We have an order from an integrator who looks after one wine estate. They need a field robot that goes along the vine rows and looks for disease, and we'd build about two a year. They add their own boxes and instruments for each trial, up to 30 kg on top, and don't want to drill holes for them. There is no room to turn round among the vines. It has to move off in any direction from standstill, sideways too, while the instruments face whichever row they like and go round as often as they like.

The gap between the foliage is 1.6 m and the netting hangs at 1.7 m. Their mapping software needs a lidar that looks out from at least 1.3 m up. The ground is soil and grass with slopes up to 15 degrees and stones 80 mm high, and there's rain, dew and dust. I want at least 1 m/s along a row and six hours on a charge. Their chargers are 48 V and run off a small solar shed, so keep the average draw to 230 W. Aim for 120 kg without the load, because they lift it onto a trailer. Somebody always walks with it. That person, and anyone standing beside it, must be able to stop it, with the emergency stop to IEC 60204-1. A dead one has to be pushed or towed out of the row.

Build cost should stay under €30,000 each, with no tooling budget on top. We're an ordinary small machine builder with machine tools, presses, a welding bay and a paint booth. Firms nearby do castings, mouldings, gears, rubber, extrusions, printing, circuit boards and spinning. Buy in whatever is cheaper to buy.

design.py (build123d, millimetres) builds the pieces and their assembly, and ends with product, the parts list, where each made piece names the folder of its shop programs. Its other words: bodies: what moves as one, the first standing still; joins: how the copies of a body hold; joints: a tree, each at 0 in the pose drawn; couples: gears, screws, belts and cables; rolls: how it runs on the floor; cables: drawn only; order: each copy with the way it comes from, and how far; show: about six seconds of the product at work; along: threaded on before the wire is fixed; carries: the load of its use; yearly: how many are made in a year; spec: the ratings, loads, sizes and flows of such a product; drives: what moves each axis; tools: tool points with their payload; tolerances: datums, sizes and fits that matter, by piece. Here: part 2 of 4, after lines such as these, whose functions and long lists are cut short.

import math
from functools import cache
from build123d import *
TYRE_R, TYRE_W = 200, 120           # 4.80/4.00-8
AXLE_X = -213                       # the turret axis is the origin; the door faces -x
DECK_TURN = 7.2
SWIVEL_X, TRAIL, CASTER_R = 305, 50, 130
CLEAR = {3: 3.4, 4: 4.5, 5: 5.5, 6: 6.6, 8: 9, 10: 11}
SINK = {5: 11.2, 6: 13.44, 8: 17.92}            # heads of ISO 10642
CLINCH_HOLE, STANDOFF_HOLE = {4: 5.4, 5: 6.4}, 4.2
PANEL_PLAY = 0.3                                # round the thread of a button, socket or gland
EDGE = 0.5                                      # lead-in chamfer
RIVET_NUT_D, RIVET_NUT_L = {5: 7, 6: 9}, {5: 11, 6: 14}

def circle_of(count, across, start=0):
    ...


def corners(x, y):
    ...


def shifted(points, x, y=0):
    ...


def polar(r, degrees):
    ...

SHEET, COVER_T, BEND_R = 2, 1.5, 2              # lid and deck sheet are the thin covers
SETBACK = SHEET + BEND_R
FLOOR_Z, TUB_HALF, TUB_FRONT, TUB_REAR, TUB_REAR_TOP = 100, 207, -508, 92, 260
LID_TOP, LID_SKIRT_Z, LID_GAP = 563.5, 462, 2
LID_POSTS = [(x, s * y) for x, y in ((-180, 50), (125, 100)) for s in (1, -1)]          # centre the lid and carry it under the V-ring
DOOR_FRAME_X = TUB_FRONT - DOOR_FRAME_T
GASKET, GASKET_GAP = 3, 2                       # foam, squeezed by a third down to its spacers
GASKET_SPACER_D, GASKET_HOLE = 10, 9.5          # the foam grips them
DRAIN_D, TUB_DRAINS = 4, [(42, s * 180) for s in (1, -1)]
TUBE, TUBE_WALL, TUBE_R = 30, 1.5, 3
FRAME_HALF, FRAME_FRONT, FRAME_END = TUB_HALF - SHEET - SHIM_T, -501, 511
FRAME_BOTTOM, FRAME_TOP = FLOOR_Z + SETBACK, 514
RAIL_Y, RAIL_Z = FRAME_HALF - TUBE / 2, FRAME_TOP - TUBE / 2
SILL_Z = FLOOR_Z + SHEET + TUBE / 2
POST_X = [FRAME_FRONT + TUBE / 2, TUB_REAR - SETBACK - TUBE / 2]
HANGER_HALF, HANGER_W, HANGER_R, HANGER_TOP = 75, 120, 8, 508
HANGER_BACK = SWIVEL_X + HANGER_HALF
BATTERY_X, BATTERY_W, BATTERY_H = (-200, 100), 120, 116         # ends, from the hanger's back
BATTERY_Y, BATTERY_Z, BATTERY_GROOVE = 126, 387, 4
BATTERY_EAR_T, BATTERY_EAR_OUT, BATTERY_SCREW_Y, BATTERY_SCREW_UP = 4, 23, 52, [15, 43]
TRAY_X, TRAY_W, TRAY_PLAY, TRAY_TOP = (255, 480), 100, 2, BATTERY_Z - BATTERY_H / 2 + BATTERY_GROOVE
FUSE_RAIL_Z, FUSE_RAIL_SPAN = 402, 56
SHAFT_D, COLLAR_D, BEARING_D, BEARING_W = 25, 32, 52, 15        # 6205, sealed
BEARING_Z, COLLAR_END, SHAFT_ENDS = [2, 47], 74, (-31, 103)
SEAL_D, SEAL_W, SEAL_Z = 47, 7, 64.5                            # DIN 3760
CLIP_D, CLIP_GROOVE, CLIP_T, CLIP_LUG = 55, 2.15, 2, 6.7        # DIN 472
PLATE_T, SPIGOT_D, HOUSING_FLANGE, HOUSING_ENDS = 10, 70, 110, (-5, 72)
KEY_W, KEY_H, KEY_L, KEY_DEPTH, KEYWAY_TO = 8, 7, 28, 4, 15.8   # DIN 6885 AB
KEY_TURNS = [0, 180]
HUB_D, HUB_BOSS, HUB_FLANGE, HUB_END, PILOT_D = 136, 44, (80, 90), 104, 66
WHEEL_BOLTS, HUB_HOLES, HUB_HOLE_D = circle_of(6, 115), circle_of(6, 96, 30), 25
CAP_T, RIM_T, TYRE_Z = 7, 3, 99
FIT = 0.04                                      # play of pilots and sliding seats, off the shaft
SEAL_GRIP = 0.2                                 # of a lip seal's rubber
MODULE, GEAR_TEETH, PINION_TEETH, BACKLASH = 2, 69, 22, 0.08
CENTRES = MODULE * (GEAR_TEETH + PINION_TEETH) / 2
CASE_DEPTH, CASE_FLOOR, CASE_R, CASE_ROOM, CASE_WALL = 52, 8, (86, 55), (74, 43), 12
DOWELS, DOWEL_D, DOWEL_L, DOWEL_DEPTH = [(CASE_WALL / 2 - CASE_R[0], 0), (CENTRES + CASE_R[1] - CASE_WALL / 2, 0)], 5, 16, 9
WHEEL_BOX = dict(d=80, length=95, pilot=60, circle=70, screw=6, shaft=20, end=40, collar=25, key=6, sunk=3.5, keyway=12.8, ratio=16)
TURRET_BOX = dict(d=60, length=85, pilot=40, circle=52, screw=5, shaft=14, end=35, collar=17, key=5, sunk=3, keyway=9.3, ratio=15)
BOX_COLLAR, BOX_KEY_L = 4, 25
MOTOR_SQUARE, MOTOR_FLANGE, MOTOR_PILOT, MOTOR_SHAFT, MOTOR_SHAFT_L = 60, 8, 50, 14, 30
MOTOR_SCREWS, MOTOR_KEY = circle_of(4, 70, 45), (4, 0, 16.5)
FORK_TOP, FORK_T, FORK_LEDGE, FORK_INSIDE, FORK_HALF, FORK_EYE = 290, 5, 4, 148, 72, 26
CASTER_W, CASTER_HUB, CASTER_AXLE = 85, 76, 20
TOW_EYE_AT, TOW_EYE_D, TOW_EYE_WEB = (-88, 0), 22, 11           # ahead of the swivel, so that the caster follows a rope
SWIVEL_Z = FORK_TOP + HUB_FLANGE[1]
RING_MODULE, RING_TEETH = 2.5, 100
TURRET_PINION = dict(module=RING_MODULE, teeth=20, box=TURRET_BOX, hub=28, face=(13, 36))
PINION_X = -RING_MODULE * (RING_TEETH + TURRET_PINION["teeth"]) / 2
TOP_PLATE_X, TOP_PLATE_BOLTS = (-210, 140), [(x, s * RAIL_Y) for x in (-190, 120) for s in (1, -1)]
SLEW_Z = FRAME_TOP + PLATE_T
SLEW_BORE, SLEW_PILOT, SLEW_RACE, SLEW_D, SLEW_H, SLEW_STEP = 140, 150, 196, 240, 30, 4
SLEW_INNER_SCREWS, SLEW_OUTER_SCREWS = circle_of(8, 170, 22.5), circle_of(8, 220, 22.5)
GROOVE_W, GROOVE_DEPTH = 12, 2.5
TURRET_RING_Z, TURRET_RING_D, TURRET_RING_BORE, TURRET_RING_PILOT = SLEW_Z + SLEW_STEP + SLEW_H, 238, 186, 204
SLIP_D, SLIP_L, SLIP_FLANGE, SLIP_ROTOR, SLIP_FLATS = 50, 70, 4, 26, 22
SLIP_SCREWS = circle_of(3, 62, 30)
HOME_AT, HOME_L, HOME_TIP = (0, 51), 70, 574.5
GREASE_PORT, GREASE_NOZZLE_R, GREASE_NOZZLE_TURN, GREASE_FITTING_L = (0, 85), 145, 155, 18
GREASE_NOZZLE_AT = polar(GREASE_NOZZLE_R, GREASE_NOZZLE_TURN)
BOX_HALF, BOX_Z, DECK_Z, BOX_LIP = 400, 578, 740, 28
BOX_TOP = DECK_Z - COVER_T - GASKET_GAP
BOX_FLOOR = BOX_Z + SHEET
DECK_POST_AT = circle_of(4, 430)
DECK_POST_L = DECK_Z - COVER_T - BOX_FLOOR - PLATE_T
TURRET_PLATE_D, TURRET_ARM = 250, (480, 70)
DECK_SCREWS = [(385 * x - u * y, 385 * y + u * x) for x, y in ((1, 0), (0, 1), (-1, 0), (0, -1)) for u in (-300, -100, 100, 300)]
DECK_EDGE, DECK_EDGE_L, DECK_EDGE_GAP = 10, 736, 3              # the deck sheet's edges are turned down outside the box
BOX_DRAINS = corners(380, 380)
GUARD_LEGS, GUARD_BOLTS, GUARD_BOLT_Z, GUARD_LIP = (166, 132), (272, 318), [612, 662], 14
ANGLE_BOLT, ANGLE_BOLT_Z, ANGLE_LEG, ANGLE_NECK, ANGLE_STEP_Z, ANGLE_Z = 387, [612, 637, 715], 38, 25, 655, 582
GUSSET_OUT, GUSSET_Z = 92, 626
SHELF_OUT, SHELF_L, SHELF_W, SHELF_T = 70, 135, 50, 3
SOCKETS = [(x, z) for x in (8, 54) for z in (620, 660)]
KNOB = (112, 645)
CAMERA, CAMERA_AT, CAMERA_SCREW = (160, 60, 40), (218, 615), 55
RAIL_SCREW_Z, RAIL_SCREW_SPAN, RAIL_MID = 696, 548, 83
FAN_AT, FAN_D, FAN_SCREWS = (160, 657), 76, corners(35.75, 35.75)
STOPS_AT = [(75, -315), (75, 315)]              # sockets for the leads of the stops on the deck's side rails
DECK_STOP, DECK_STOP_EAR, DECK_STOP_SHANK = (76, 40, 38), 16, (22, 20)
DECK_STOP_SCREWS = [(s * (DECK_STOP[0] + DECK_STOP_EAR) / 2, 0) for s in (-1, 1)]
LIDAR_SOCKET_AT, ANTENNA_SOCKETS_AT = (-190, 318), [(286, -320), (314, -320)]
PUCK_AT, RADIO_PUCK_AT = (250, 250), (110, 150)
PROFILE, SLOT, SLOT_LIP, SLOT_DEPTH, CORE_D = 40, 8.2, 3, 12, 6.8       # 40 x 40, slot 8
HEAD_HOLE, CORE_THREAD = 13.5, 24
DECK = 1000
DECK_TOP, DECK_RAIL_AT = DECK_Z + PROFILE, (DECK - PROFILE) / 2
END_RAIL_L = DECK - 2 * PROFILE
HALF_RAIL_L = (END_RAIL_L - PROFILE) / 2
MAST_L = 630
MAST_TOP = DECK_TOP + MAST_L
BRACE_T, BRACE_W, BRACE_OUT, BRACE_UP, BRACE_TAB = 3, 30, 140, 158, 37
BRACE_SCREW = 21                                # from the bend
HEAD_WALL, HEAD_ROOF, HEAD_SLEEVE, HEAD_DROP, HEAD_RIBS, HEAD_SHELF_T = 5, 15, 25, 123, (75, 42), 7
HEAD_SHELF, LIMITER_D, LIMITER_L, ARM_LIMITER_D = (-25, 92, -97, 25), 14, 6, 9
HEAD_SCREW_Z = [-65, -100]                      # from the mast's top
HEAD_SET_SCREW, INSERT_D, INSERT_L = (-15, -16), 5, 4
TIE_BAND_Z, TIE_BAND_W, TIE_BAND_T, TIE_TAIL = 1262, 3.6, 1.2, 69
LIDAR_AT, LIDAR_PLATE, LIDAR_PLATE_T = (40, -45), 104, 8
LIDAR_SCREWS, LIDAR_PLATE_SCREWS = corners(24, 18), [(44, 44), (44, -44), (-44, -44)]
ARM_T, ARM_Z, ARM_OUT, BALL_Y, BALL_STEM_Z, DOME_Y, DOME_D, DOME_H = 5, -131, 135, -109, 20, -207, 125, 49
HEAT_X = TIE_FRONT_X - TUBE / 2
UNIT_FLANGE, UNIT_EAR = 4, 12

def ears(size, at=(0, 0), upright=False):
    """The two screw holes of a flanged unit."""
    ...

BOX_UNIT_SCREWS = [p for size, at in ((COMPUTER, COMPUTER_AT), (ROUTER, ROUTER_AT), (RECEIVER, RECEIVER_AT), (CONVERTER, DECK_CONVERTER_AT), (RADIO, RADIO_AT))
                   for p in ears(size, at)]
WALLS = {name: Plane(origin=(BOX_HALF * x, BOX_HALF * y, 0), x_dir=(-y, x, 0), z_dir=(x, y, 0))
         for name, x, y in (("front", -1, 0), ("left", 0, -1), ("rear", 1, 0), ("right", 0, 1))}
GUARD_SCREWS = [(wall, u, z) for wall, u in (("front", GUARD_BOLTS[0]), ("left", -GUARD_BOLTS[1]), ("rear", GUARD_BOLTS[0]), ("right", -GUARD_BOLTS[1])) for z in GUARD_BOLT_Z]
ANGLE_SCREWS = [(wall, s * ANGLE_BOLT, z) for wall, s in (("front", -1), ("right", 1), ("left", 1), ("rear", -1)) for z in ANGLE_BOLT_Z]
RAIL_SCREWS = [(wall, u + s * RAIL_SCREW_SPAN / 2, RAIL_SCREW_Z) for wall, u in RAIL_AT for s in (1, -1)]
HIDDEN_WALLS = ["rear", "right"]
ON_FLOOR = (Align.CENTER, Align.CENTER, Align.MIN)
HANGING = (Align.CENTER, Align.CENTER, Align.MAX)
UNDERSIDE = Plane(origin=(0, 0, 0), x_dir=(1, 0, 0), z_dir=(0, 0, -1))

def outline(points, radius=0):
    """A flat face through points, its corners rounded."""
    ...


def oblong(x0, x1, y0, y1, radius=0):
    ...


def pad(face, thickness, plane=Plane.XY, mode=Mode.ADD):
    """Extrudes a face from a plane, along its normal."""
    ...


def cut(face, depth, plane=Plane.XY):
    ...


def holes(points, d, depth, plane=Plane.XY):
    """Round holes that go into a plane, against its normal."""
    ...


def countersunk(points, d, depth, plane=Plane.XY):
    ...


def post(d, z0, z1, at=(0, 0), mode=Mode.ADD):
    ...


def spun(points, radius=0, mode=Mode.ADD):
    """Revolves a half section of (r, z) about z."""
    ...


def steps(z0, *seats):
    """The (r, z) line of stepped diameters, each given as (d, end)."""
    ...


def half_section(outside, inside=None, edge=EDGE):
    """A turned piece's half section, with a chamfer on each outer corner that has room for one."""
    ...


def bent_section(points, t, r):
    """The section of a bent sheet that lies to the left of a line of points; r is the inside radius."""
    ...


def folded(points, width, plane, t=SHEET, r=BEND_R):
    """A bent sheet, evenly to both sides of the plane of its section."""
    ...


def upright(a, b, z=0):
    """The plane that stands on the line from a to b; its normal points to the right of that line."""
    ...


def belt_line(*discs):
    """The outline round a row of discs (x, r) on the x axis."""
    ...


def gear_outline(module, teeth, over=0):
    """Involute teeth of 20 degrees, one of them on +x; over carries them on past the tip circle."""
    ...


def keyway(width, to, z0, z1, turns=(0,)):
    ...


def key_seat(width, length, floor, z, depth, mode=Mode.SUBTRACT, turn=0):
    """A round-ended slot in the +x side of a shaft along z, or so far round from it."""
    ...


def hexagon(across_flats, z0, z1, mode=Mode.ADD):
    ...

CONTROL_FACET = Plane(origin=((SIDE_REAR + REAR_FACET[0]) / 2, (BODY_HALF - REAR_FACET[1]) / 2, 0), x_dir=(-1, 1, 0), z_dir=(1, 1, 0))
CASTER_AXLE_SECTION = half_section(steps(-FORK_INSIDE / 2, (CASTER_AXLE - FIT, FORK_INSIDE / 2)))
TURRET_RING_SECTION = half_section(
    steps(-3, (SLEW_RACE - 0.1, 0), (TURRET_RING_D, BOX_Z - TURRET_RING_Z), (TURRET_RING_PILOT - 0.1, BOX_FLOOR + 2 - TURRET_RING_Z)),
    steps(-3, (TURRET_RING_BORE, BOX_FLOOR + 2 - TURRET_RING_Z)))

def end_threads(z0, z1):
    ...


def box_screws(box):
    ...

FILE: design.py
# ================================================================ caster
def make_fork_crown():
    """Its origin is on the swivel's axis, on its top; it overhangs the cheeks for their fillet welds."""
    half = FORK_INSIDE / 2 + FORK_T + FORK_LEDGE
    with BuildPart() as crown:
        pad(oblong(-FORK_HALF, FORK_HALF, -half, half, FORK_LEDGE), -FORK_T)
        pad(belt_line((TOW_EYE_AT[0], TOW_EYE_D / 2 + TOW_EYE_WEB), (0, FORK_HALF - FORK_LEDGE)), -FORK_T)
        holes([TOW_EYE_AT], TOW_EYE_D, FORK_T)
        holes([(0, 0)], PILOT_D + PANEL_PLAY, FORK_T)
        holes(WHEEL_BOLTS, CLEAR[10], FORK_T)
    return crown.part


def make_fork_cheek():
    """Its origin is on the swivel's axis, under the crown."""
    eye, half = (TRAIL, CASTER_R + FORK_T - FORK_TOP), FORK_HALF - FORK_LEDGE
    with BuildPart() as cheek:
        with BuildSketch():
            with Locations(eye):
                Circle(FORK_EYE)
            front, rear = shifted([polar(FORK_EYE, a) for a in (216, 0)], *eye)
            add(outline([(-half, 0), (-half, -27), front, rear, (rear[0], -100), (half, 0)]))
        extrude(amount=FORK_T)
        holes([eye], CLEAR[8], FORK_T, Plane.XY.offset(FORK_T))
    return cheek.part


def make_caster_axle():
    with BuildPart() as axle:
        spun(CASTER_AXLE_SECTION)
        end_threads(-FORK_INSIDE / 2, FORK_INSIDE / 2)
    return axle.part


# ================================================================ turret
def groove(d, plane):
    """The register for a ring's spigot."""
    with BuildSketch(plane) as ring:
        Circle(d / 2)
        Circle(d / 2 - GROOVE_W, mode=Mode.SUBTRACT)
    extrude(ring.sketch, amount=-GROOVE_DEPTH, mode=Mode.SUBTRACT)


def make_top_plate():
    top = Plane.XY.offset(PLATE_T)
    with BuildPart() as plate:
        pad(oblong(*TOP_PLATE_X, -FRAME_HALF, FRAME_HALF, 10), PLATE_T)
        for s in (1, -1):
            cut(outline([(-160, s * 165), (-160, s * 75), (-60, s * 130), (-60, s * 165)], 12), PLATE_T)
            cut(outline([(-30, s * 165), (-30, s * 125), (50, s * 125), (110, s * 70), (110, s * 165)], 12), PLATE_T)
        groove(SLEW_PILOT, top)
        holes(SLEW_INNER_SCREWS, CLEAR[8], PLATE_T, top)
        holes(TOP_PLATE_BOLTS, CLEAR[6], PLATE_T, top)
        holes([(0, 0)], SLIP_D + 1, PLATE_T, top)
        holes(SLIP_SCREWS, 4, PLATE_T, top)
        holes([HOME_AT], 12, PLATE_T, top)
        holes(LID_POSTS, 5, PLATE_T, top)
        holes([GREASE_PORT, GREASE_NOZZLE_AT], 6, PLATE_T, top)
        holes([(PINION_X, 0)], TURRET_BOX["pilot"], PLATE_T, top)
        countersunk(shifted(box_screws(TURRET_BOX), PINION_X), 5, PLATE_T, top)
    return plate.part


def make_turret_ring():
    with BuildPart() as ring:
        spun(TURRET_RING_SECTION)
        holes(SLEW_OUTER_SCREWS, CLEAR[8], BOX_Z - TURRET_RING_Z, Plane.XY.offset(BOX_Z - TURRET_RING_Z))
    return ring.part


def make_turret_plate():
    top = Plane.XY.offset(PLATE_T)
    with BuildPart() as plate:
        with BuildSketch():
            Circle(TURRET_PLATE_D / 2)
            RectangleRounded(*TURRET_ARM, 10)
            RectangleRounded(*TURRET_ARM, 10, rotation=90)
            fillet([v for v in vertices() if abs(math.hypot(v.X, v.Y) - TURRET_PLATE_D / 2) < 0.1 and abs(v.Y) > 1], 20)
        extrude(amount=PLATE_T)
        groove(TURRET_RING_PILOT, UNDERSIDE)
        holes(SLEW_OUTER_SCREWS, CLEAR[8], PLATE_T, top)
        holes([HOME_AT], 6, PLATE_T, top)
        holes(circle_of(4, 116, 45), 45, PLATE_T, top)
        countersunk(DECK_POST_AT, 8, PLATE_T, UNDERSIDE)
        # Takes the flats of the slip ring's rotor, with play.
        cut(oblong(-SLIP_ROTOR / 2 - 3, SLIP_ROTOR / 2 + 3, -SLIP_FLATS / 2 - 0.5, SLIP_FLATS / 2 + 0.5, 5), PLATE_T)
    return plate.part


# ================================================================ upper box; heights are those above the ground
def make_box_lip():
    """Welded inside the top of a wall, mitred at both ends; its origin is under the turret axis."""
    outer, inner = BOX_HALF - SHEET, BOX_HALF - BOX_LIP
    with BuildPart() as lip:
        pad(outline([(outer, outer - 0.5), (inner, inner - 0.5), (inner, 0.5 - inner), (outer, 0.5 - outer)]), SHEET, Plane.XY.offset(BOX_TOP - SHEET))
        holes(DECK_SCREWS[:4], CLINCH_HOLE[5], SHEET, Plane.XY.offset(BOX_TOP))
    return lip.part


def make_upper_box():
    inner = BOX_HALF - SETBACK
    with BuildPart() as box:
        pad(oblong(-inner, inner, -inner, inner), SHEET, Plane.XY.offset(BOX_Z))
        for wall in WALLS.values():
            across = Plane(origin=(0, 0, 0), x_dir=wall.z_dir, z_dir=-wall.x_dir)
            folded([(inner - SHEET, BOX_Z), (BOX_HALF, BOX_Z), (BOX_HALF, BOX_TOP)], 2 * inner, across)
        floor = Plane.XY.offset(BOX_FLOOR)
        holes([(0, 0)], TURRET_RING_PILOT + PANEL_PLAY, SHEET, floor)
        holes(SLEW_OUTER_SCREWS, CLEAR[8], SHEET, floor)
        holes(BOX_UNIT_SCREWS, CLINCH_HOLE[4], SHEET, floor)
        holes(BOX_DRAINS, DRAIN_D, SHEET, floor)
        for name, wall in WALLS.items():
            holes([(u, z) for on, u, z in GUARD_SCREWS + ANGLE_SCREWS if on == name], CLINCH_HOLE[5], SHEET, wall)
        for name, u, z in RAIL_SCREWS:
            holes([(u, z)], CLEAR[5], SHEET, WALLS[name])
        holes(SOCKETS, 20 + PANEL_PLAY, SHEET, WALLS["left"])
        holes([KNOB], 12 + PANEL_PLAY, SHEET, WALLS["left"])
        holes([CAMERA_AT], 18, SHEET, WALLS["left"])
        holes(shifted([(CAMERA_SCREW, 0), (-CAMERA_SCREW, 0)], *CAMERA_AT), CLEAR[4], SHEET, WALLS["left"])
        for name in HIDDEN_WALLS:
            holes([FAN_AT], FAN_D, SHEET, WALLS[name])
            holes(shifted(FAN_SCREWS, *FAN_AT), CLEAR[4], SHEET, WALLS[name])
    return box.part


def make_deck_sheet():
    half, top = BOX_HALF + DECK_EDGE_GAP - BEND_R, Plane.XY.offset(COVER_T)
    outside = BOX_HALF + DECK_EDGE_GAP + COVER_T
    with BuildPart() as sheet:
        pad(oblong(-half, half, -half, half, 4), COVER_T)
        for wall in WALLS.values():
            across = Plane(origin=(0, 0, 0), x_dir=wall.z_dir, z_dir=-wall.x_dir)
            folded([(outside, COVER_T - DECK_EDGE), (outside, COVER_T), (half - COVER_T, COVER_T)], DECK_EDGE_L, across, COVER_T)
        holes(DECK_SCREWS, CLEAR[5], COVER_T, top)
        holes(DECK_POST_AT, CLEAR[8], COVER_T, top)
        for thread, spots in ((16, [LIDAR_SOCKET_AT, PUCK_AT, RADIO_PUCK_AT, *STOPS_AT]), (12, ANTENNA_SOCKETS_AT)):
            holes(spots, thread + PANEL_PLAY, COVER_T, top)
    return sheet.part


def make_deck_gasket():
    outer, inner = BOX_HALF - SETBACK, BOX_HALF - BOX_LIP
    with BuildPart() as gasket:
        pad(oblong(-outer, outer, -outer, outer, 4), GASKET)
        cut(oblong(-inner, inner, -inner, inner, 4), GASKET)
        holes(DECK_SCREWS, GASKET_HOLE, GASKET, Plane.XY.offset(GASKET))
    return gasket.part


# Corner pieces have their origin under the box's corner, and the box lies toward +x and +y.
ALONG_X, ALONG_Y = Plane.XZ.offset(SHEET), Plane.YZ


def corner_wrap(leg_y, leg_x, z0):
    folded([(-SHEET, leg_y - SHEET), (-SHEET, -SHEET), (leg_x - SHEET, -SHEET)], BOX_TOP - z0, Plane.XY.offset((BOX_TOP + z0) / 2))


def make_corner_guard():
    with BuildPart() as guard:
        corner_wrap(*GUARD_LEGS, BOX_Z + SHEET)
        holes([(BOX_HALF - GUARD_BOLTS[0], z) for z in GUARD_BOLT_Z], CLEAR[5], SHEET, ALONG_Y)
        holes([(BOX_HALF - GUARD_BOLTS[1], z) for z in GUARD_BOLT_Z], CLEAR[5], SHEET, ALONG_X)
    return guard.part


def make_guard_foot():
    y, x = (leg - SHEET for leg in GUARD_LEGS)
    with BuildPart() as foot:
        pad(outline([(-GUARD_LIP, -GUARD_LIP), (x, -GUARD_LIP), (x, 0), (0, 0), (0, y), (-GUARD_LIP, y)], 2), SHEET)
    return foot.part


def make_guard_gusset():
    """Welded on the bend of a corner guard, along the diagonal; props the deck's corner."""
    root, out = BEND_R - SETBACK / math.sqrt(2), GUSSET_OUT + 6
    wing = upright((root, root), (root - 1, root - 1))
    with BuildPart() as gusset:
        pad(outline([(0, GUSSET_Z), (out, DECK_Z - 4), (out, DECK_Z), (12, DECK_Z), (8, BOX_TOP), (0, BOX_TOP)]), SHEET, wing.offset(-SHEET / 2))
    return gusset.part


def make_corner_angle():
    with BuildPart() as angle:
        corner_wrap(ANGLE_LEG, ANGLE_LEG, ANGLE_Z)
        for leg in (ALONG_X, ALONG_Y):
            cut(oblong(ANGLE_NECK - SHEET, ANGLE_LEG, ANGLE_STEP_Z, BOX_TOP), -SHEET, leg)
            holes([(BOX_HALF - ANGLE_BOLT, z) for z in ANGLE_BOLT_Z], CLEAR[5], SHEET, leg)
    return angle.part


WING_ROOT = 3


def corner_wing(side, z0, t=SHEET):
    """A flange on one leg of the corner angle, bent out along the diagonal; gives the plane of the wing."""
    flange, root, tip = (ANGLE_NECK + SETBACK, -SHEET), (-SHEET, -SHEET), (-SHEET - WING_ROOT, -SHEET - WING_ROOT)
    line = [flange, root, tip] if side > 0 else [p[::-1] for p in (tip, root, flange)]
    folded(line, BOX_TOP - z0, Plane.XY.offset((BOX_TOP + z0) / 2), t, t)
    holes([(BOX_HALF - ANGLE_BOLT, z) for z in ANGLE_BOLT_Z if z > z0], CLEAR[5], t, ALONG_X.offset(t) if side > 0 else ALONG_Y.offset(-SHEET))
    return upright(tip, (tip[0] - 1, tip[1] - 1))


def make_deck_gusset():
    with BuildPart() as gusset:
        wing = corner_wing(-1, GUSSET_Z)
        pad(outline([(0, GUSSET_Z), (GUSSET_OUT, DECK_Z - 4), (GUSSET_OUT, DECK_Z), (12, DECK_Z), (8, BOX_TOP), (0, BOX_TOP)]), SHEET, wing)
    return gusset.part


def make_corner_shelf():
    leg, relief = 3 * SHELF_T, 8
    z0, flat = BOX_Z + leg, oblong(relief, SHELF_L, leg, SHELF_W)
    with BuildPart() as shelf:
        wing = corner_wing(1, z0, SHELF_T)
        # The wing reaches up to the rails, and props the deck's corner.
        pad(outline([(0, z0), (SHELF_OUT, z0), (SHELF_OUT, DECK_Z - 30), (GUSSET_OUT, DECK_Z - 4), (GUSSET_OUT, DECK_Z), (12, DECK_Z), (8, BOX_TOP), (0, BOX_TOP)]), -SHELF_T, wing)
        across = Plane(origin=wing.origin + wing.x_dir * (SHELF_OUT + relief) / 2, x_dir=-wing.z_dir, z_dir=wing.x_dir)
        folded([(0, z0), (0, BOX_Z), (leg, BOX_Z)], SHELF_OUT - relief, across, SHELF_T, SHELF_T)
        pad(flat.fillet_2d(6, flat.vertices().group_by(Axis.X)[-1]), SHELF_T, Plane(origin=wing.origin + Vector(0, 0, BOX_Z), x_dir=wing.x_dir, z_dir=(0, 0, 1)))
    return shelf.part


# ================================================================ deck and mast
def profile_section():
    """The slotted profile: its outline, and the hollows in its corners."""
    h = PROFILE / 2
    side = [(-h + 1.5, h), (-SLOT / 2, h), (-SLOT / 2, h - SLOT_LIP), (-10.3, h - SLOT_LIP), (-10.3, 11.7), (-6.6, h - SLOT_DEPTH)]
    side += [(-x, y) for x, y in side[::-1]]
    rim = [p for turn in (lambda x, y: (x, y), lambda x, y: (y, -x), lambda x, y: (-x, -y), lambda x, y: (-y, x)) for p in (turn(*q) for q in side)]
    return rim, [shifted(corners(3.5, 3.5), *at) for at in corners(15, 15)]


PROFILE_FACE, PROFILE_BACK = (Plane(origin=(s * PROFILE / 2, 0, 0), x_dir=(0, 0, 1), z_dir=(s, 0, 0)) for s in (1, -1))
# Length, tapped ends, and where screws cross it from +x and from -x.
PROFILES = {
    "side_rail": (DECK, (), [DECK / 2 + s * DECK_RAIL_AT for s in (-1, 0, 1)], []),
    "end_rail": (END_RAIL_L, (0, 1), [END_RAIL_L / 2], []),
    "cross_rail": (END_RAIL_L, (0, 1), [END_RAIL_L / 2 + s * DECK_POST_AT[0][0] for s in (-1, 1)], [END_RAIL_L / 2]),
    "half_rail": (HALF_RAIL_L, (1,), [DECK_POST_AT[0][0] - PROFILE / 2], []),
    "deck_post": (DECK_POST_L, (0, 1), [], []),
    "mast": (MAST_L, (0, 1), [], []),
}


def make_profile(length, ends, from_front, from_back):
    rim, hollows = profile_section()
    with BuildPart() as rail:
        pad(outline(rim), length)
        for hollow in hollows:
            cut(outline(hollow), length)
        post(CORE_D, 0, length, mode=Mode.SUBTRACT)
        for end in ends:
            post(8, end * (length - CORE_THREAD), end * (length - CORE_THREAD) + CORE_THREAD, mode=Mode.SUBTRACT)
        for face, places in ((PROFILE_FACE, from_front), (PROFILE_BACK, from_back)):
            if places:
                holes([(z, 0) for z in places], HEAD_HOLE, SLOT_LIP + 1, face)
                holes([(z, 0) for z in places], CLEAR[8], PROFILE, face)
    return rail.part


def make_side_rail():
    return make_profile(*PROFILES["side_rail"])


def make_end_rail():
    return make_profile(*PROFILES["end_rail"])


def make_cross_rail():
    return make_profile(*PROFILES["cross_rail"])


def make_half_rail():
    return make_profile(*PROFILES["half_rail"])


def make_deck_post():
    return make_profile(*PROFILES["deck_post"])


def make_mast():
    return make_profile(*PROFILES["mast"])


def make_mast_brace():
    """Its origin is at the foot of the mast."""
    face = PROFILE / 2
    with BuildPart() as brace:
        folded([(face, BRACE_UP + BRACE_TAB), (face, BRACE_UP), (BRACE_OUT, 0), (BRACE_OUT + BRACE_TAB, 0)], BRACE_W, Plane.XZ, BRACE_T, BRACE_T + 1)
        holes([(0, BRACE_UP + BRACE_SCREW)], CLEAR[6], BRACE_T, Plane.YZ.offset(face + BRACE_T))
        holes([(BRACE_OUT + BRACE_SCREW, 0)], CLEAR[6], BRACE_T, Plane.XY.offset(BRACE_T))
    return brace.part


HEAD_HALF = PROFILE / 2 + HEAD_WALL
HEAD_PLATE_SCREWS = shifted(LIDAR_PLATE_SCREWS, *LIDAR_AT)


def make_mast_head():
    """Printed on its shelf; its origin is the top of the mast."""
    h, shelf = HEAD_HALF, HEAD_ROOF - HEAD_SHELF_T
    with BuildPart() as head:
        pad(oblong(*HEAD_SHELF, 4), HEAD_SHELF_T, Plane.XY.offset(shelf))
        pad(oblong(-h, h, -h, h, 4), HEAD_SLEEVE + shelf, Plane.XY.offset(-HEAD_SLEEVE))
        pad(oblong(-h, h, -h, -PROFILE / 2), HEAD_DROP + shelf, Plane.XY.offset(-HEAD_DROP))
        for x, out in zip((-h, h - 4), HEAD_RIBS):
            pad(oblong(x, x + 4, -out, -h), HEAD_DROP + shelf, Plane.XY.offset(-HEAD_DROP))
        cut(oblong(-PROFILE / 2 - 0.2, PROFILE / 2 + 0.2, -PROFILE / 2, PROFILE / 2 + 0.4), -HEAD_SLEEVE)
        holes([(0, 0)], LIMITER_D, HEAD_ROOF, Plane.XY.offset(HEAD_ROOF))
        holes([(0, 0)], LIMITER_D + 2, HEAD_ROOF - LIMITER_L, Plane.XY.offset(HEAD_ROOF))
        holes([(0, z) for z in HEAD_SCREW_Z], ARM_LIMITER_D, HEAD_WALL, Plane.XZ.offset(h))
        holes([HEAD_SET_SCREW], INSERT_D, HEAD_WALL, Plane.YZ.offset(-PROFILE / 2))
        holes(HEAD_PLATE_SCREWS, CLEAR[5], HEAD_SHELF_T, Plane.XY.offset(HEAD_ROOF))
        holes(shifted(LIDAR_SCREWS, *LIDAR_AT), 8, 3.5, Plane.XY.offset(HEAD_ROOF))
    return head.part


def make_lidar_plate():
    top = Plane.XY.offset(LIDAR_PLATE_T)
    with BuildPart() as plate:
        pad(oblong(-LIDAR_PLATE / 2, LIDAR_PLATE / 2, -LIDAR_PLATE / 2, LIDAR_PLATE / 2, 5), LIDAR_PLATE_T)
        holes(LIDAR_PLATE_SCREWS, CLEAR[5], LIDAR_PLATE_T, top)
        holes(LIDAR_SCREWS, CLEAR[3], LIDAR_PLATE_T, top)
    return plate.part


def make_antenna_arm():
    """Its origin is the top of the mast."""
    with BuildPart() as arm:
        folded([(-ARM_OUT, ARM_Z), (-HEAD_HALF, ARM_Z), (-HEAD_HALF, HEAD_SCREW_Z[0] + 14)], PROFILE, Plane.YZ, ARM_T, ARM_T + 2)
        holes([(0, z) for z in HEAD_SCREW_Z], CLEAR[6], ARM_T, Plane.XZ.offset(HEAD_HALF + ARM_T))
        holes([(0, BALL_Y)], CLEAR[6], ARM_T, Plane.XY.offset(ARM_Z + ARM_T))
    return arm.part


# ================================================================ standard parts
KEY_AF = {3: 2, 4: 2.5, 5: 3, 6: 4, 8: 5}


def shank(d, length, top=0):
    return [(0, -length), (d / 2 - 0.6, -length), (d / 2, 0.6 - length), (d / 2, top)]


def make_cap_screw(d, length):
    head = {3: 5.5, 4: 7, 5: 8.5, 6: 10, 8: 13}[d]
    with BuildPart() as screw:
        spun(shank(d, length) + [(head / 2, 0), (head / 2, d), (0, d)])
        hexagon({3: 2.5, 4: 3, 5: 4, 6: 5, 8: 6}[d], 0.45 * d, d, Mode.SUBTRACT)
    return screw.part


def make_button_screw(d, length):
    head, high = {4: 7.6, 5: 9.5, 6: 10.5, 8: 14}[d], 0.55 * d
    with BuildPart() as screw:
        spun(shank(d, length) + [(head / 2, 0), (head / 2, 0.15 * high), (0.42 * head, 0.55 * high), (0.22 * head + 0.3, high), (0, high)])
        hexagon(KEY_AF[d], 0.3 * high, high, Mode.SUBTRACT)
    return screw.part


def make_sunk_screw(d, length):
    with BuildPart() as screw:
        spun(shank(d, length, (d - SINK[d]) / 2) + [(SINK[d] / 2, 0), (0, 0)])
        hexagon(KEY_AF[d], -0.4 * d, 0, Mode.SUBTRACT)
    return screw.part


def make_hexagon_bolt(d, length, across_flats, head):
    with BuildPart() as bolt:
        spun(shank(d, length) + [(0, 0)])
        hexagon(across_flats, 0, head)
    return bolt.part


def make_nut(d, across_flats, height, collar=0):
    with BuildPart() as nut:
        hexagon(across_flats, 0, height)
        if collar:
            post(0.9 * across_flats, height, height + collar)
        post(d, 0, height + collar, mode=Mode.SUBTRACT)
    return nut.part


def make_clinch_nut(d):
    with BuildPart() as nut:
        post({4: 7.9, 5: 8.7}[d], 0, 2)
        post(CLINCH_HOLE[d], -0.9, 0)
        post(d, -0.9, 2, mode=Mode.SUBTRACT)
    return nut.part


def make_rivet_nut(d):
    r, end = RIVET_NUT_D[d] / 2, -RIVET_NUT_L[d]
    with BuildPart() as nut:
        spun([(d / 2, end), (r - EDGE, end), (r, end + EDGE), (r, -EDGE), (r + EDGE, 0), (d / 2, 0)])
    return nut.part


def make_set_screw(d, length):
    with BuildPart() as screw:
        spun(shank(d, length) + [(0, 0)])
        hexagon(d / 2, -0.39 * length, 0, Mode.SUBTRACT)
    return screw.part


LID_POST_L, LID_POST_THREAD = LID_TOP - COVER_T - SLEW_Z, 8


def make_lid_post():
    with BuildPart() as spacer:
        spun(shank(5, LID_POST_THREAD) + [(0, 0)])
        hexagon(10, 0, LID_POST_L)
        holes([(0, 0)], 5, LID_POST_THREAD + 2, Plane.XY.offset(LID_POST_L))
    return spacer.part


def make_ring(d, bore, length, edge=0):
    with BuildPart() as ring:
        outside, inside = steps(0, (d, length)), steps(0, (bore, length))
        spun(half_section(outside, inside, edge) if edge else outside + inside[::-1])
    return ring.part


def make_insert():
    with BuildPart() as insert:
        post(INSERT_D, -INSERT_L, 0)
        post(4, -INSERT_L, 0, mode=Mode.SUBTRACT)
    return insert.part


BEARING_LAND, RACEWAY_D, RACEWAY_Z = 33.6, 31, (4, 11)


def make_bearing_inner_ring():
    z0, z1 = RACEWAY_Z
    with BuildPart() as ring:
        spun(half_section(steps(0, (BEARING_LAND, z0), (RACEWAY_D, z1), (BEARING_LAND, BEARING_W)), steps(0, (SHAFT_D, BEARING_W))))
    return ring.part


def make_bearing_outer_ring():
    (z0, z1), shield = RACEWAY_Z, BEARING_LAND + 0.6
    with BuildPart() as ring:
        spun(half_section(steps(0, (BEARING_D, BEARING_W)), steps(0, (shield, z0 + 0.05), (RACEWAY_D + 0.1, z1 - 0.05), (shield, BEARING_W))))
    return ring.part


def make_dowel():
    with BuildPart() as pin:
        spun(half_section(steps(0, (DOWEL_D, DOWEL_L))))
    return pin.part


def make_key(width, height, length):
    """Lies along z, with its bottom on x = 0."""
    with BuildPart() as key:
        key_seat(width, length, 0, 0, height, Mode.ADD)
    return key.part


def make_axle_key():
    """Its square end is at z = 0, its round end below."""
    with BuildPart() as key:
        key_seat(KEY_W, 2 * KEY_L, 0, 0, KEY_H, Mode.ADD)
        split(bisect_by=Plane.XY, keep=Keep.BOTTOM)
    return key.part


def make_circlip():
    with BuildPart() as clip:
        post(CLIP_D, 0, CLIP_T)
        post(SEAL_D, 0, CLIP_T, mode=Mode.SUBTRACT)
        cut(oblong(0, CLIP_D, -7, 7), CLIP_T)
        lugs = [polar(CLIP_D / 2 - CLIP_LUG + 3, a) for a in (20, -20)]
        for lug in lugs:
            post(6, 0, CLIP_T, lug)
        holes(lugs, 2.5, CLIP_T, Plane.XY.offset(CLIP_T))
    return clip.part


def make_lip_seal():
    r0, r1 = COLLAR_D / 2 - SEAL_GRIP, (SEAL_D + SEAL_GRIP) / 2
    with BuildPart() as seal:
        spun([(r1, 0), (r1, SEAL_W), (r0 + 1, SEAL_W), (r0, 3), (r0, 2), (r0 + 2.5, 1), (r0 + 2.5, 5), (r1 - 1.5, 5), (r1 - 1.5, 0)])
    return seal.part


def make_v_ring():
    """Type VL, 6.5 high and 8 wide as fitted: stretched on the turret ring, its lip bent up by the lid at z = 0."""
    with BuildPart() as seal:
        spun(shifted([(0, 3), (1, 3), (5, -0.3), (6.5, -0.3), (2.5, 4), (6.5, 4.5), (6.5, 8), (0, 8)], TURRET_RING_D / 2))
    return seal.part


def make_slot_nut():
    """z = 0 is the profile's face; the slot runs along x."""
    with BuildPart() as nut:
        pad(oblong(-10, 10, -6.5, 6.5), -6, Plane.XY.offset(-SLOT_LIP))
        pad(oblong(-10, 10, -3.9, 3.9), 2, Plane.XY.offset(-SLOT_LIP))
        holes([(0, 0)], 6, SLOT_DEPTH)
    return nut.part


def make_grease_fitting():
    """Screwed into the top plate from below; the line is pushed into its end."""
    with BuildPart() as fitting:
        spun(shank(6, 8) + [(0, 0)])
        hexagon(10, 0, 6)
        post(9, 6, GREASE_FITTING_L)
    return fitting.part


def make_grease_nozzle():
    """Its spout points to -x, and ends just off the tips of the teeth."""
    spout = GREASE_NOZZLE_R - RING_MODULE * (RING_TEETH / 2 + 1) - 1.5
    with BuildPart() as nozzle:
        post(6, -PLATE_T, 0)
        post(4.5, -PLATE_T - GREASE_FITTING_L, -PLATE_T)
        hexagon(11, 0, 20)
        pad(Pos(0, 14) * Face(Wire.make_circle(2.5)), -spout, Plane.YZ)
    return nozzle.part


def make_cable_tie():
    """Round the mast and the two antenna cables; its tail is left long."""
    h, t = PROFILE / 2, TIE_BAND_T
    inside = [(-h, h), (-h, -h), (4, -h - 5.5), (14, -h - 5.5), (h, -h), (h, h)]
    with BuildPart() as tie:
        pad(Face(outline(inside).outer_wire().offset_2d(t)), TIE_BAND_W)
        pad(oblong(-h - t, -h, h - 1, TIE_TAIL), TIE_BAND_W)
        pad(oblong(-h - 4, 2 - h, h, h + 6, 1), TIE_BAND_W + 2, Plane.XY.offset(-1))
        cut(outline(inside), TIE_BAND_W)
    return tie.part


# ================================================================ bought units
RIM_SEAT, RIM_FLANGE, RIM_HALF, RIM_WELL, LUGS = 101.5, 116, 47.5, 88, 16


def make_rim():
    """About the middle of the tyre."""
    half = [(RIM_FLANGE, -RIM_HALF), (RIM_SEAT, -RIM_HALF), (RIM_SEAT, -30), (RIM_WELL, -20)]
    disc = HUB_FLANGE[1] - TYRE_Z
    with BuildPart() as rim:
        revolve(Plane.XZ * bent_section(half + [(r, -z) for r, z in half[::-1]], RIM_T, 1), Axis.Z)
        post(2 * RIM_WELL - RIM_T, disc, disc + RIM_T)
        holes([(0, 0)], PILOT_D, RIM_T, Plane.XY.offset(disc + RIM_T))
        holes(WHEEL_BOLTS, CLEAR[10], RIM_T, Plane.XY.offset(disc + RIM_T))
        post(7, disc + RIM_T, disc + 30, polar(78, 30))     # valve
    return rim.part


def tyre_section(bead, lip, wall, shoulder, crown):
    """The outline of a tyre through (r, half width) of bead, rim's lip, widest place and shoulder."""
    flip = lambda p: (p[0], -p[1])
    over = [lip, wall, shoulder, (crown, 0), flip(shoulder), flip(wall), flip(lip)]
    return Face(Wire([Edge.make_spline([Vector(*p) for p in over]), *Wire.make_polygon([flip(lip), flip(bead), bead, lip], close=False).edges()]))


def make_tyre():
    bead, lip = (RIM_SEAT + 1, RIM_HALF), (RIM_FLANGE, RIM_HALF)
    with BuildPart() as lug:
        revolve(Plane.XZ * tyre_section((150, 49), (152, 56), (168, TYRE_W / 2 - 1), (186, 48), TYRE_R), Axis.Z)
        pad(outline([(15, -8), (-3, -8), (-42, 37), (-54, 66), (-34, 66), (-23, 39)]), TYRE_R, Plane.YZ.offset(10), Mode.INTERSECT)
    with BuildPart() as tyre:
        revolve(Plane.XZ * tyre_section(bead, lip, (148, 58), (175, 44), TYRE_R - 11), Axis.Z)
        for z in (-RIM_HALF + 1, RIM_HALF - 10):
            post(2 * RIM_SEAT + 4, z, z + 9)
        revolve(Plane.XZ * tyre_section((RIM_SEAT - 5, RIM_HALF - 10), (RIM_FLANGE, RIM_HALF - 10), (148, 50), (169, 38), TYRE_R - 19), Axis.Z, mode=Mode.SUBTRACT)
        post(2 * RIM_SEAT, -TYRE_W, TYRE_W, mode=Mode.SUBTRACT)
        with PolarLocations(0, LUGS):
            add(lug.part)
        with PolarLocations(0, LUGS, 180 / LUGS):
            add(lug.part.mirror(Plane.XY))
    return tyre.part


CASTER_RIM = 62


def make_caster_rim():
    half = [(CASTER_AXLE / 2, CASTER_HUB / 2), (24, CASTER_HUB / 2), (24, 5), (48, 5), (52, 30), (CASTER_RIM, 33), (CASTER_RIM, 28)]
    with BuildPart() as rim:
        spun(half + [(r, -z) for r, z in half[::-1]])
    return rim.part


def make_caster_tyre():
    with BuildPart() as tyre:
        revolve(Plane.XZ * tyre_section((CASTER_RIM, 28), (CASTER_RIM + 4, 31), (92, CASTER_W / 2), (119, 29), CASTER_R), Axis.Z)
        for z in (-24, -10, 7, 21):
            spun([(CASTER_R - 4 - abs(z) / 4, z), (CASTER_R + 1, z), (CASTER_R + 1, z + 3), (CASTER_R - 4 - abs(z) / 4, z + 3)], mode=Mode.SUBTRACT)
    return tyre.part


BOX_ADAPTER, BOX_INPUT, BOX_NOSE, BOX_THREAD, BOX_END_THREAD = 34, 32, 20, 12, 16

def make_gearbox_case(box):
    """z = 0 is its face, and the output points to +z."""
    back = -box["length"]
    with BuildPart() as case:
        post(box["d"], back + BOX_ADAPTER - 4, 0)
        spun(half_section(steps(-1, (box["pilot"] - FIT, 3))))
        pad(oblong(-MOTOR_SQUARE / 2, MOTOR_SQUARE / 2, -MOTOR_SQUARE / 2, MOTOR_SQUARE / 2, 3), BOX_ADAPTER - 4, Plane.XY.offset(back))
        post(box["collar"] + 0.06, -BOX_NOSE, 3, mode=Mode.SUBTRACT)
        post(box["d"] - 16, back + BOX_ADAPTER, -BOX_NOSE, mode=Mode.SUBTRACT)
        post(BOX_INPUT + 0.06, back, back + BOX_ADAPTER, mode=Mode.SUBTRACT)
        post(MOTOR_PILOT, back, back + 3.5, mode=Mode.SUBTRACT)
        holes(box_screws(box), box["screw"], BOX_THREAD)
        holes(MOTOR_SCREWS, 5, BOX_THREAD, UNDERSIDE.offset(-back))
    return case.part


def box_key_z(box):
    return (BOX_COLLAR + box["end"]) / 2


def make_gearbox_output(box):
    with BuildPart() as output:
        spun(half_section(steps(-2 * BOX_NOSE, (box["d"] - 20, -BOX_NOSE - 0.1), (box["collar"], BOX_COLLAR), (box["shaft"] - 0.01, box["end"]))))
        key_seat(box["key"], BOX_KEY_L, box["shaft"] / 2 - box["sunk"], box_key_z(box), box["key"])
        holes([(0, 0)], box["screw"], BOX_END_THREAD, Plane.XY.offset(box["end"]))
    return output.part


def make_gearbox_input(box):
    """Sun shaft with the keyed hub for the motor's shaft."""
    back = -box["length"]
    with BuildPart() as sun:
        spun(half_section(steps(back + 4, (BOX_INPUT, back + BOX_ADAPTER + 0.1), (BOX_INPUT + 6, back + BOX_ADAPTER + 4), (12, -2 * BOX_NOSE - 0.2))))
        post(MOTOR_SHAFT, back, back + MOTOR_SHAFT_L + 1, mode=Mode.SUBTRACT)
        keyway(TURRET_BOX["key"], TURRET_BOX["keyway"], back, back + MOTOR_SHAFT_L + 1)
    return sun.part


MOTOR_CORE, MOTOR_TAIL, MOTOR_PLUGS, MOTOR_PLUG_TOP = 32, 70, (58, 36, 14), 42


def make_motor_case(length):
    """Stator, brake and encoder; its sockets for power, brake and encoder point to +y."""
    h = MOTOR_SQUARE / 2
    with BuildPart() as case:
        pad(oblong(-h, h, -h, h, 3), -length)
        for x, y in corners(h, h):
            cut(Pos(x, y) * oblong(-11, 11, -11, 11, 5), MOTOR_FLANGE - length, Plane.XY.offset(-MOTOR_FLANGE))
        spun(half_section(steps(-1, (MOTOR_PILOT - FIT, 3))))
        for z in MOTOR_PLUGS:
            pad(Pos(0, z - length) * Face(Wire.make_circle(8)), -MOTOR_PLUG_TOP, Plane.XZ)
        holes(MOTOR_SCREWS, CLEAR[5], MOTOR_FLANGE)
        post(MOTOR_SHAFT + 0.06, 10 - length, 3, mode=Mode.SUBTRACT)
        post(MOTOR_CORE + 1, MOTOR_TAIL - length, -20, mode=Mode.SUBTRACT)
    return case.part


def make_motor_rotor(length):
    with BuildPart() as rotor:
        spun(half_section(steps(11 - length, (MOTOR_SHAFT, MOTOR_TAIL + 0.1 - length), (MOTOR_CORE, -20.1), (MOTOR_SHAFT, MOTOR_SHAFT_L))))
        key_seat(TURRET_BOX["key"], BOX_KEY_L, MOTOR_KEY[0], MOTOR_KEY[2], TURRET_BOX["key"])
    return rotor.part


SLEW_THREAD = 18


def make_slewing_inner_ring():
    with BuildPart() as ring:
        spun(half_section(steps(-2, (SLEW_PILOT - 0.1, 0), (SLEW_RACE - 0.1, 13), (SLEW_RACE + 8, 21), (SLEW_RACE - 0.1, SLEW_H)), steps(-2, (SLEW_BORE, SLEW_H))))
        holes(SLEW_INNER_SCREWS, 8, SLEW_THREAD, UNDERSIDE)
        post(4, 0, SLEW_H / 2, GREASE_PORT, Mode.SUBTRACT)
    return ring.part


def make_slewing_gear_ring():
    top = SLEW_STEP + SLEW_H
    with BuildPart() as ring:
        pad(gear_outline(RING_MODULE, RING_TEETH), 21, Plane.XY.offset(SLEW_STEP))
        post(SLEW_D, SLEW_STEP, top)
        post(SLEW_RACE, SLEW_STEP, top, mode=Mode.SUBTRACT)
        post(SLEW_RACE + 8.1, 12.95, 21.05, mode=Mode.SUBTRACT)
        holes(SLEW_OUTER_SCREWS, 8, SLEW_THREAD, Plane.XY.offset(top))
    return ring.part


SLIP_TOP = BOX_FLOOR + PLATE_T + 2 - SLEW_Z


def make_slip_ring_stator():
    with BuildPart() as stator:
        post(SLIP_D, -SLIP_L, 0)
        post(72, 0, SLIP_FLANGE)
        post(SLIP_ROTOR + 0.06, 10 - SLIP_L, SLIP_FLANGE, mode=Mode.SUBTRACT)
        post(SLIP_ROTOR + 8.2, -50, -10, mode=Mode.SUBTRACT)
        holes(SLIP_SCREWS, CLEAR[4], SLIP_FLANGE, Plane.XY.offset(SLIP_FLANGE))
    return stator.part


def make_slip_ring_rotor():
    with BuildPart() as rotor:
        post(SLIP_ROTOR, 11 - SLIP_L, SLIP_TOP)
        post(SLIP_ROTOR + 8, -49.9, -10.1)
        for s in (1, -1):
            cut(oblong(-SLIP_ROTOR, SLIP_ROTOR, s * SLIP_FLATS / 2, s * SLIP_ROTOR), -16, Plane.XY.offset(SLIP_TOP))
    return rotor.part


def make_home_switch():
    with BuildPart() as switch:
        spun(half_section(steps(-HOME_L, (12, 0))))
    return switch.part


BATTERY_PLUG, BATTERY_PLUG_Y, BATTERY_HANDLE = (20, 30, 24), -36, (26, 80)


def make_battery():
    """The right one, about the middle of its section, with x = 0 on the seat of its ear; the left one is turned over."""
    (x0, x1), w, h, groove = BATTERY_X, BATTERY_W / 2, BATTERY_H / 2, TRAY_W / 2 + TRAY_PLAY
    (plug_l, plug_w, plug_h), (out, long) = BATTERY_PLUG, BATTERY_HANDLE
    with BuildPart() as battery:
        pad(oblong(-w, w, -h, h, 4), x1 - x0, Plane.YZ.offset(x0))
        for s in (1, -1):
            cut(oblong(-groove, groove, s * (h - BATTERY_GROOVE), s * h), x1 - x0, Plane.YZ.offset(x0))
        pad(oblong(-w - BATTERY_EAR_OUT, 4 - w, 4 - h, h - 4, 3), BATTERY_EAR_T, Plane.YZ)
        with BuildSketch(Plane.YZ) as slots:
            with Locations(*[(BATTERY_SCREW_Y - BATTERY_Y, s * up) for up in BATTERY_SCREW_UP for s in (1, -1)]):
                SlotOverall(11, CLEAR[6], rotation=90)
        extrude(slots.sketch, amount=BATTERY_EAR_T, mode=Mode.SUBTRACT)
        pad(Pos(BATTERY_PLUG_Y, 0) * oblong(-plug_w / 2, plug_w / 2, -plug_h / 2, plug_h / 2, 3), plug_l, Plane.YZ.offset(x1))
        folded([(x1, -long / 2), (x1 + out, -long / 2), (x1 + out, long / 2), (x1, long / 2)], 16, Plane.XZ.offset(-15), 3, 6)
    return battery.part


PLUG_H, PLUG_W = 12, 14


def make_unit(size, fins=0, plugs=()):
    """A boxed unit on a base with two ears, with cooling grooves, and plug strips on top at the given x."""
    length, width, height = size
    with BuildPart() as unit:
        pad(oblong(-length / 2 - UNIT_EAR, length / 2 + UNIT_EAR, -width / 2, width / 2, 3), UNIT_FLANGE)
        pad(oblong(-length / 2, length / 2, -width / 2, width / 2, 4), height)
        holes(ears(size), CLEAR[4], UNIT_FLANGE, Plane.XY.offset(UNIT_FLANGE))
        if fins:
            with Locations((0, 0, height)), GridLocations(0, (width - 8) / fins, 1, fins):
                Box(length * 0.45 if plugs else length, 4, 8, align=HANGING, mode=Mode.SUBTRACT)
        for x in plugs:
            pad(oblong(x - PLUG_W / 2, x + PLUG_W / 2, 6 - width / 2, width / 2 - 6), PLUG_H, Plane.XY.offset(height))
    return unit.part


FITTING_THREAD, FITTING_BACK, DECK_PLUG_H = 14, 30, 26
ANGLED_PLUG_D, ANGLED_PLUG_Z = 14, DECK_Z + 19


def make_fitting(thread, *front):
    """A button or socket that goes through a panel at z = 0; front: its diameters and their ends."""
    with BuildPart() as fitting:
        spun(half_section(steps(-FITTING_BACK, (thread - 3, -FITTING_THREAD), (thread, 0), *front), edge=1))
    return fitting.part


CAP_STRAP = 38


def make_socket_cap():
    """Hangs by its strap, whose eye is stretched over the socket."""
    with BuildPart() as cap:
        post(31, 9, 10.5)
        pad(oblong(-2, 2, -CAP_STRAP, 0), 1.5, Plane.XY.offset(9))
        post(24, 3, 17, (0, -CAP_STRAP))
        post(25.3, 9, 10.5, mode=Mode.SUBTRACT)
    return cap.part


def make_deck_stop_housing():
    """z = 0 is the outer face of a side rail; the lead leaves below."""
    length, width, height = DECK_STOP
    with BuildPart() as housing:
        pad(oblong(-length / 2 - DECK_STOP_EAR, length / 2 + DECK_STOP_EAR, -width / 2, width / 2, 3), UNIT_FLANGE)
        pad(oblong(-length / 2, length / 2, -width / 2, width / 2, 4), height)
        holes(DECK_STOP_SCREWS, CLEAR[6], UNIT_FLANGE, Plane.XY.offset(UNIT_FLANGE))
        holes([(0, 0)], *DECK_STOP_SHANK, Plane.XY.offset(height))
    return housing.part


def make_deck_stop_button():
    """Its shank is pressed into the front of its housing."""
    front, (shank_d, shank_l) = DECK_STOP[2], DECK_STOP_SHANK
    with BuildPart() as button:
        spun(half_section(steps(front - shank_l, (shank_d, front), (28, front + 12), (40, front + 26)), edge=1))
    return button.part


def make_isolator():
    with BuildPart() as isolator:
        add(make_fitting(22, (56, 14)))
        pad(oblong(-7, 7, -26, 26, 4), 30)
    return isolator.part


def make_release_key():
    with BuildPart() as switch:
        add(make_fitting(22, (30, 12)))
        pad(oblong(-1.5, 1.5, -11, 11, 1), 32)
    return switch.part


def make_camera():
    x, y, z = CAMERA
    with BuildPart() as camera:
        pad(oblong(-x / 2, x / 2, -y / 2, y / 2, 7), z)
        chamfer(faces().sort_by(Axis.Z)[-1].edges(), 2)
        post(16, -14, 0)
        holes([(u, 0) for u in (-48, 0, 48)], 26, 3, Plane.XY.offset(z))
        holes([(CAMERA_SCREW, 0), (-CAMERA_SCREW, 0)], 4, 8, UNDERSIDE)
    return camera.part


FAN_T, FILTER_T = 25, 10


def make_fan():
    with BuildPart() as fan:
        pad(oblong(-40, 40, -40, 40, 4), FAN_T)
        post(FAN_D, 0, FAN_T, mode=Mode.SUBTRACT)
        post(32, 2, FAN_T)
        with Locations((0, 0, FAN_T / 2)), PolarLocations(26.5, 7):
            Box(25, 20, 1.5, rotation=(35, 0, 0))
        holes(FAN_SCREWS, CLEAR[4], FAN_T, UNDERSIDE)
    return fan.part


def make_fan_filter():
    with BuildPart() as hood:
        pad(oblong(-44, 44, -44, 44, 5), FILTER_T)
        post(FAN_D, 0, FILTER_T - 2, mode=Mode.SUBTRACT)
        with GridLocations(0, 9, 1, 6):
            Box(54, 5, FILTER_T, align=ON_FLOOR, mode=Mode.SUBTRACT)
        holes(FAN_SCREWS, CLEAR[4], FILTER_T, Plane.XY.offset(FILTER_T))
    return hood.part


STRIP = (120, 48, 44)


def make_mounting_rail(span=RAIL_SCREW_SPAN):
    """Top-hat rail 35 x 7.5, EN 60715."""
    half = [(13.5, 0), (13.5, 6.5), (17.5, 6.5), (17.5, 7.5), (12.5, 7.5), (12.5, 1)]
    length = span + 22
    with BuildPart() as rail:
        pad(outline(half + [(-y, z) for y, z in half[::-1]]), length, Plane.YZ.offset(-length / 2))
        holes([(s * span / 2, 0) for s in (1, -1)], CLEAR[5], 1, Plane.XY.offset(1))
    return rail.part


def make_rail_unit(size):
    """Clips on a top-hat rail that runs along x."""
    x, y, z = size
    half = [(15.5, 4), (y / 2, 4), (y / 2, z - 14), (14, z - 14), (14, z)]
    with BuildPart() as strip:
        pad(outline(half + [(-v, w) for v, w in half[::-1]]), x, Plane.YZ.offset(-x / 2))
        cut(oblong(-15.5, 15.5, 4, 7.5), x, Plane.YZ.offset(-x / 2))
        cut(oblong(-17.5, 17.5, 6.5, 7.5), x, Plane.YZ.offset(-x / 2))
        with Locations((0, 0, z)), GridLocations(10, 16, max(1, int(x / 10) - 1), 2):
            Cylinder(2, 4, align=HANGING, mode=Mode.SUBTRACT)
    return strip.part


def make_puck_antenna():
    with BuildPart() as puck:
        spun([(0, -12), (8, -12), (8, 0), (40, 0), (40, 12), (32, 22), (0, 22)])
    return puck.part


LIDAR, LIDAR_BASE, LIDAR_DOME, LIDAR_PLUG = 65, 32, 27, (20, 52)


def make_lidar_base():
    h = LIDAR / 2
    with BuildPart() as base:
        pad(oblong(-h, h, -h, h, 12), LIDAR_BASE)
        with Locations((0, 0, 6)), PolarLocations(h, 4), GridLocations(0, 7, 1, 6):
            Box(8, 3, LIDAR_BASE, align=ON_FLOOR, mode=Mode.SUBTRACT)
        pad(Pos(0, LIDAR_PLUG[0]) * Face(Wire.make_circle(6)), -LIDAR_PLUG[1], Plane.YZ)
        holes(LIDAR_SCREWS, 3, 6, UNDERSIDE)
    return base.part


LIDAR_PLUG_THREAD, LIDAR_PLUG_L = 9, 50


def make_lidar_plug():
    """M12, moulded on the lead; z = 0 is the end of the lidar's socket."""
    with BuildPart() as plug:
        spun(half_section(steps(-LIDAR_PLUG_THREAD, (16, 6), (13, 12), (15, 34), (10, LIDAR_PLUG_L)), edge=1))
        post(12, -LIDAR_PLUG_THREAD, 0, mode=Mode.SUBTRACT)
    return plug.part


def make_dome(d, height):
    with BuildPart() as dome:
        with BuildSketch(Plane.XZ):
            with BuildLine():
                ThreePointArc((d / 2, 0), (0, height), (-d / 2, 0))
                Line((-d / 2, 0), (d / 2, 0))
            make_face()
            split(bisect_by=Plane.YZ)
        revolve(axis=Axis.Z)
    return dome.part


DOME_PLATE, DOME_FOOT, STEM_THREAD = 3, 44, 8
DOME_Z = MAST_TOP + ARM_Z + ARM_T + BALL_STEM_Z + 12
STEM_L = BALL_Y - DOME_Y - DOME_FOOT / 2


def make_antenna_base():
    with BuildPart() as base:
        spun([(0, -25), (DOME_FOOT / 2 - 4, -25), (DOME_FOOT / 2, -21), (DOME_FOOT / 2, -DOME_PLATE), (DOME_D / 2 - 3, -DOME_PLATE), (DOME_D / 2, 0), (0, 0)])
        holes([(0, -12)], 6, STEM_THREAD + 2, Plane(origin=(0, DOME_FOOT / 2, 0), x_dir=(-1, 0, 0), z_dir=(0, 1, 0)))
    return base.part


def make_ball_head():
    with BuildPart() as head:
        spun(half_section(steps(0, (34, 7), (28, 30)), edge=1))
        with Locations((0, 0, 30)):
            Sphere(11)
        for d, length in ((12, STEM_L), (6, STEM_L + STEM_THREAD)):
            pad(Pos(0, BALL_STEM_Z) * Face(Wire.make_circle(d / 2)), length, Plane.XZ)
        pad(Pos(0, BALL_STEM_Z) * Face(Wire.make_circle(8)), -26, Plane.XZ)      # locking knob
        holes([(0, 0)], 6, 11, UNDERSIDE)
    return head.part


def make_gamepad():
    with BuildPart() as gamepad:
        with BuildSketch():
            with Locations((0, 14)):
                SlotOverall(140, 56)
            for s in (1, -1):
                with Locations((s * 52, -8)):
                    SlotOverall(92, 42, rotation=-s * 75)
        extrude(amount=52)
        fillet(faces().sort_by(Axis.Z)[-1].edges(), 12)
        for s in (1, -1):
            post(9, 48, 58, (s * 23, 2))
            post(19, 58, 62, (s * 23, 2))
    return gamepad.part


# ================================================================ places
def frame(origin, x, z):
    return Plane(origin=origin, x_dir=x, z_dir=z).location


def at(place, points, z=0, down=False):
    """Places on a pattern; down turns them over, for screws that go in from below."""
    return [place * Pos(*p, z) * Rot(180 * down, 0, 0) for p in points]


HERE, MIDDLE = Location(), [(0, 0)]
SIDES = [-1, 1]                                 # left, right
AXLES = [frame((AXLE_X, s * TUB_HALF, TYRE_R), (-s, 0, 0), (0, s, 0)) for s in SIDES]
SWIVEL = frame((SWIVEL_X, 0, SWIVEL_Z), (1, 0, 0), (0, 0, -1))
CARTRIDGES = [*AXLES, SWIVEL]
WHEEL_BOXES = [axle * Pos(CENTRES, 0, -CASE_DEPTH) for axle in AXLES]
WHEEL_PINIONS = [place * Rot(0, 0, 180 / PINION_TEETH) for place in WHEEL_BOXES]
WHEEL_MOTORS = [place * Pos(0, 0, -WHEEL_BOX["length"]) for place in WHEEL_BOXES]
TURRET_GEARBOX = Pos(PINION_X, 0, FRAME_TOP)
TURRET_OUTPUT = TURRET_GEARBOX * Rot(0, 0, 180 / TURRET_PINION["teeth"])
TURRET_MOTOR = TURRET_GEARBOX * Pos(0, 0, -TURRET_BOX["length"]) * Rot(0, 0, 90)
CASTER = frame((SWIVEL_X + TRAIL, 0, CASTER_R), (1, 0, 0), (0, 1, 0))
DOOR = frame((DOOR_FRAME_X - GASKET_GAP, 0, 0), (0, -1, 0), (-1, 0, 0))
HEAT = frame((HEAT_X, 0, 0), (0, -1, 0), (-1, 0, 0))
REAR = frame((FRAME_END + SHEET, 0, 0), (0, 1, 0), (1, 0, 0))
FACET = CONTROL_FACET.location
HANGER = frame((HANGER_BACK, 0, 0), (0, 1, 0), (1, 0, 0))
FUSE_RAIL = HANGER * Pos(0, FUSE_RAIL_Z)
BATTERIES = [Pos(HANGER_BACK, s * BATTERY_Y, BATTERY_Z) * Rot(90 - 90 * s, 0, 0) for s in SIDES]
KEY_PLACES = [place * Rot(0, 0, turn) * Pos(SHAFT_D / 2 - KEY_DEPTH, 0, end) * Rot(over, 0, 0)
              for places, end, over in ((CARTRIDGES, SHAFT_ENDS[1], 0), (AXLES, SHAFT_ENDS[0], 180)) for place in places for turn in KEY_TURNS]
TURRET = Rot(0, 0, DECK_TURN)
HEAD = TURRET * Pos(0, 0, MAST_TOP)
LIDAR_PLACE = HEAD * Pos(*LIDAR_AT, HEAD_ROOF)
QUARTERS = [TURRET * Rot(0, 0, 90 * k) for k in range(4)]
BOX_CORNERS = [place * Pos(-BOX_HALF, -BOX_HALF) for place in QUARTERS]
WALL = {name: TURRET * wall.location for name, wall in WALLS.items()}
DECK_MID = DECK_Z + PROFILE / 2
CROSS_TUBES = [(POST_X[0], SILL_Z, (0, 0, -1)), (POST_X[1], SILL_Z, (0, 0, -1)), (POST_X[0], RAIL_Z, (0, 0, -1)), (FRAME_END - TUBE / 2, RAIL_Z, (1, 0, 0)),
               *[(SWIVEL_X + s * (HANGER_HALF + TUBE / 2), RAIL_Z, (0, 0, -1)) for s in SIDES]]
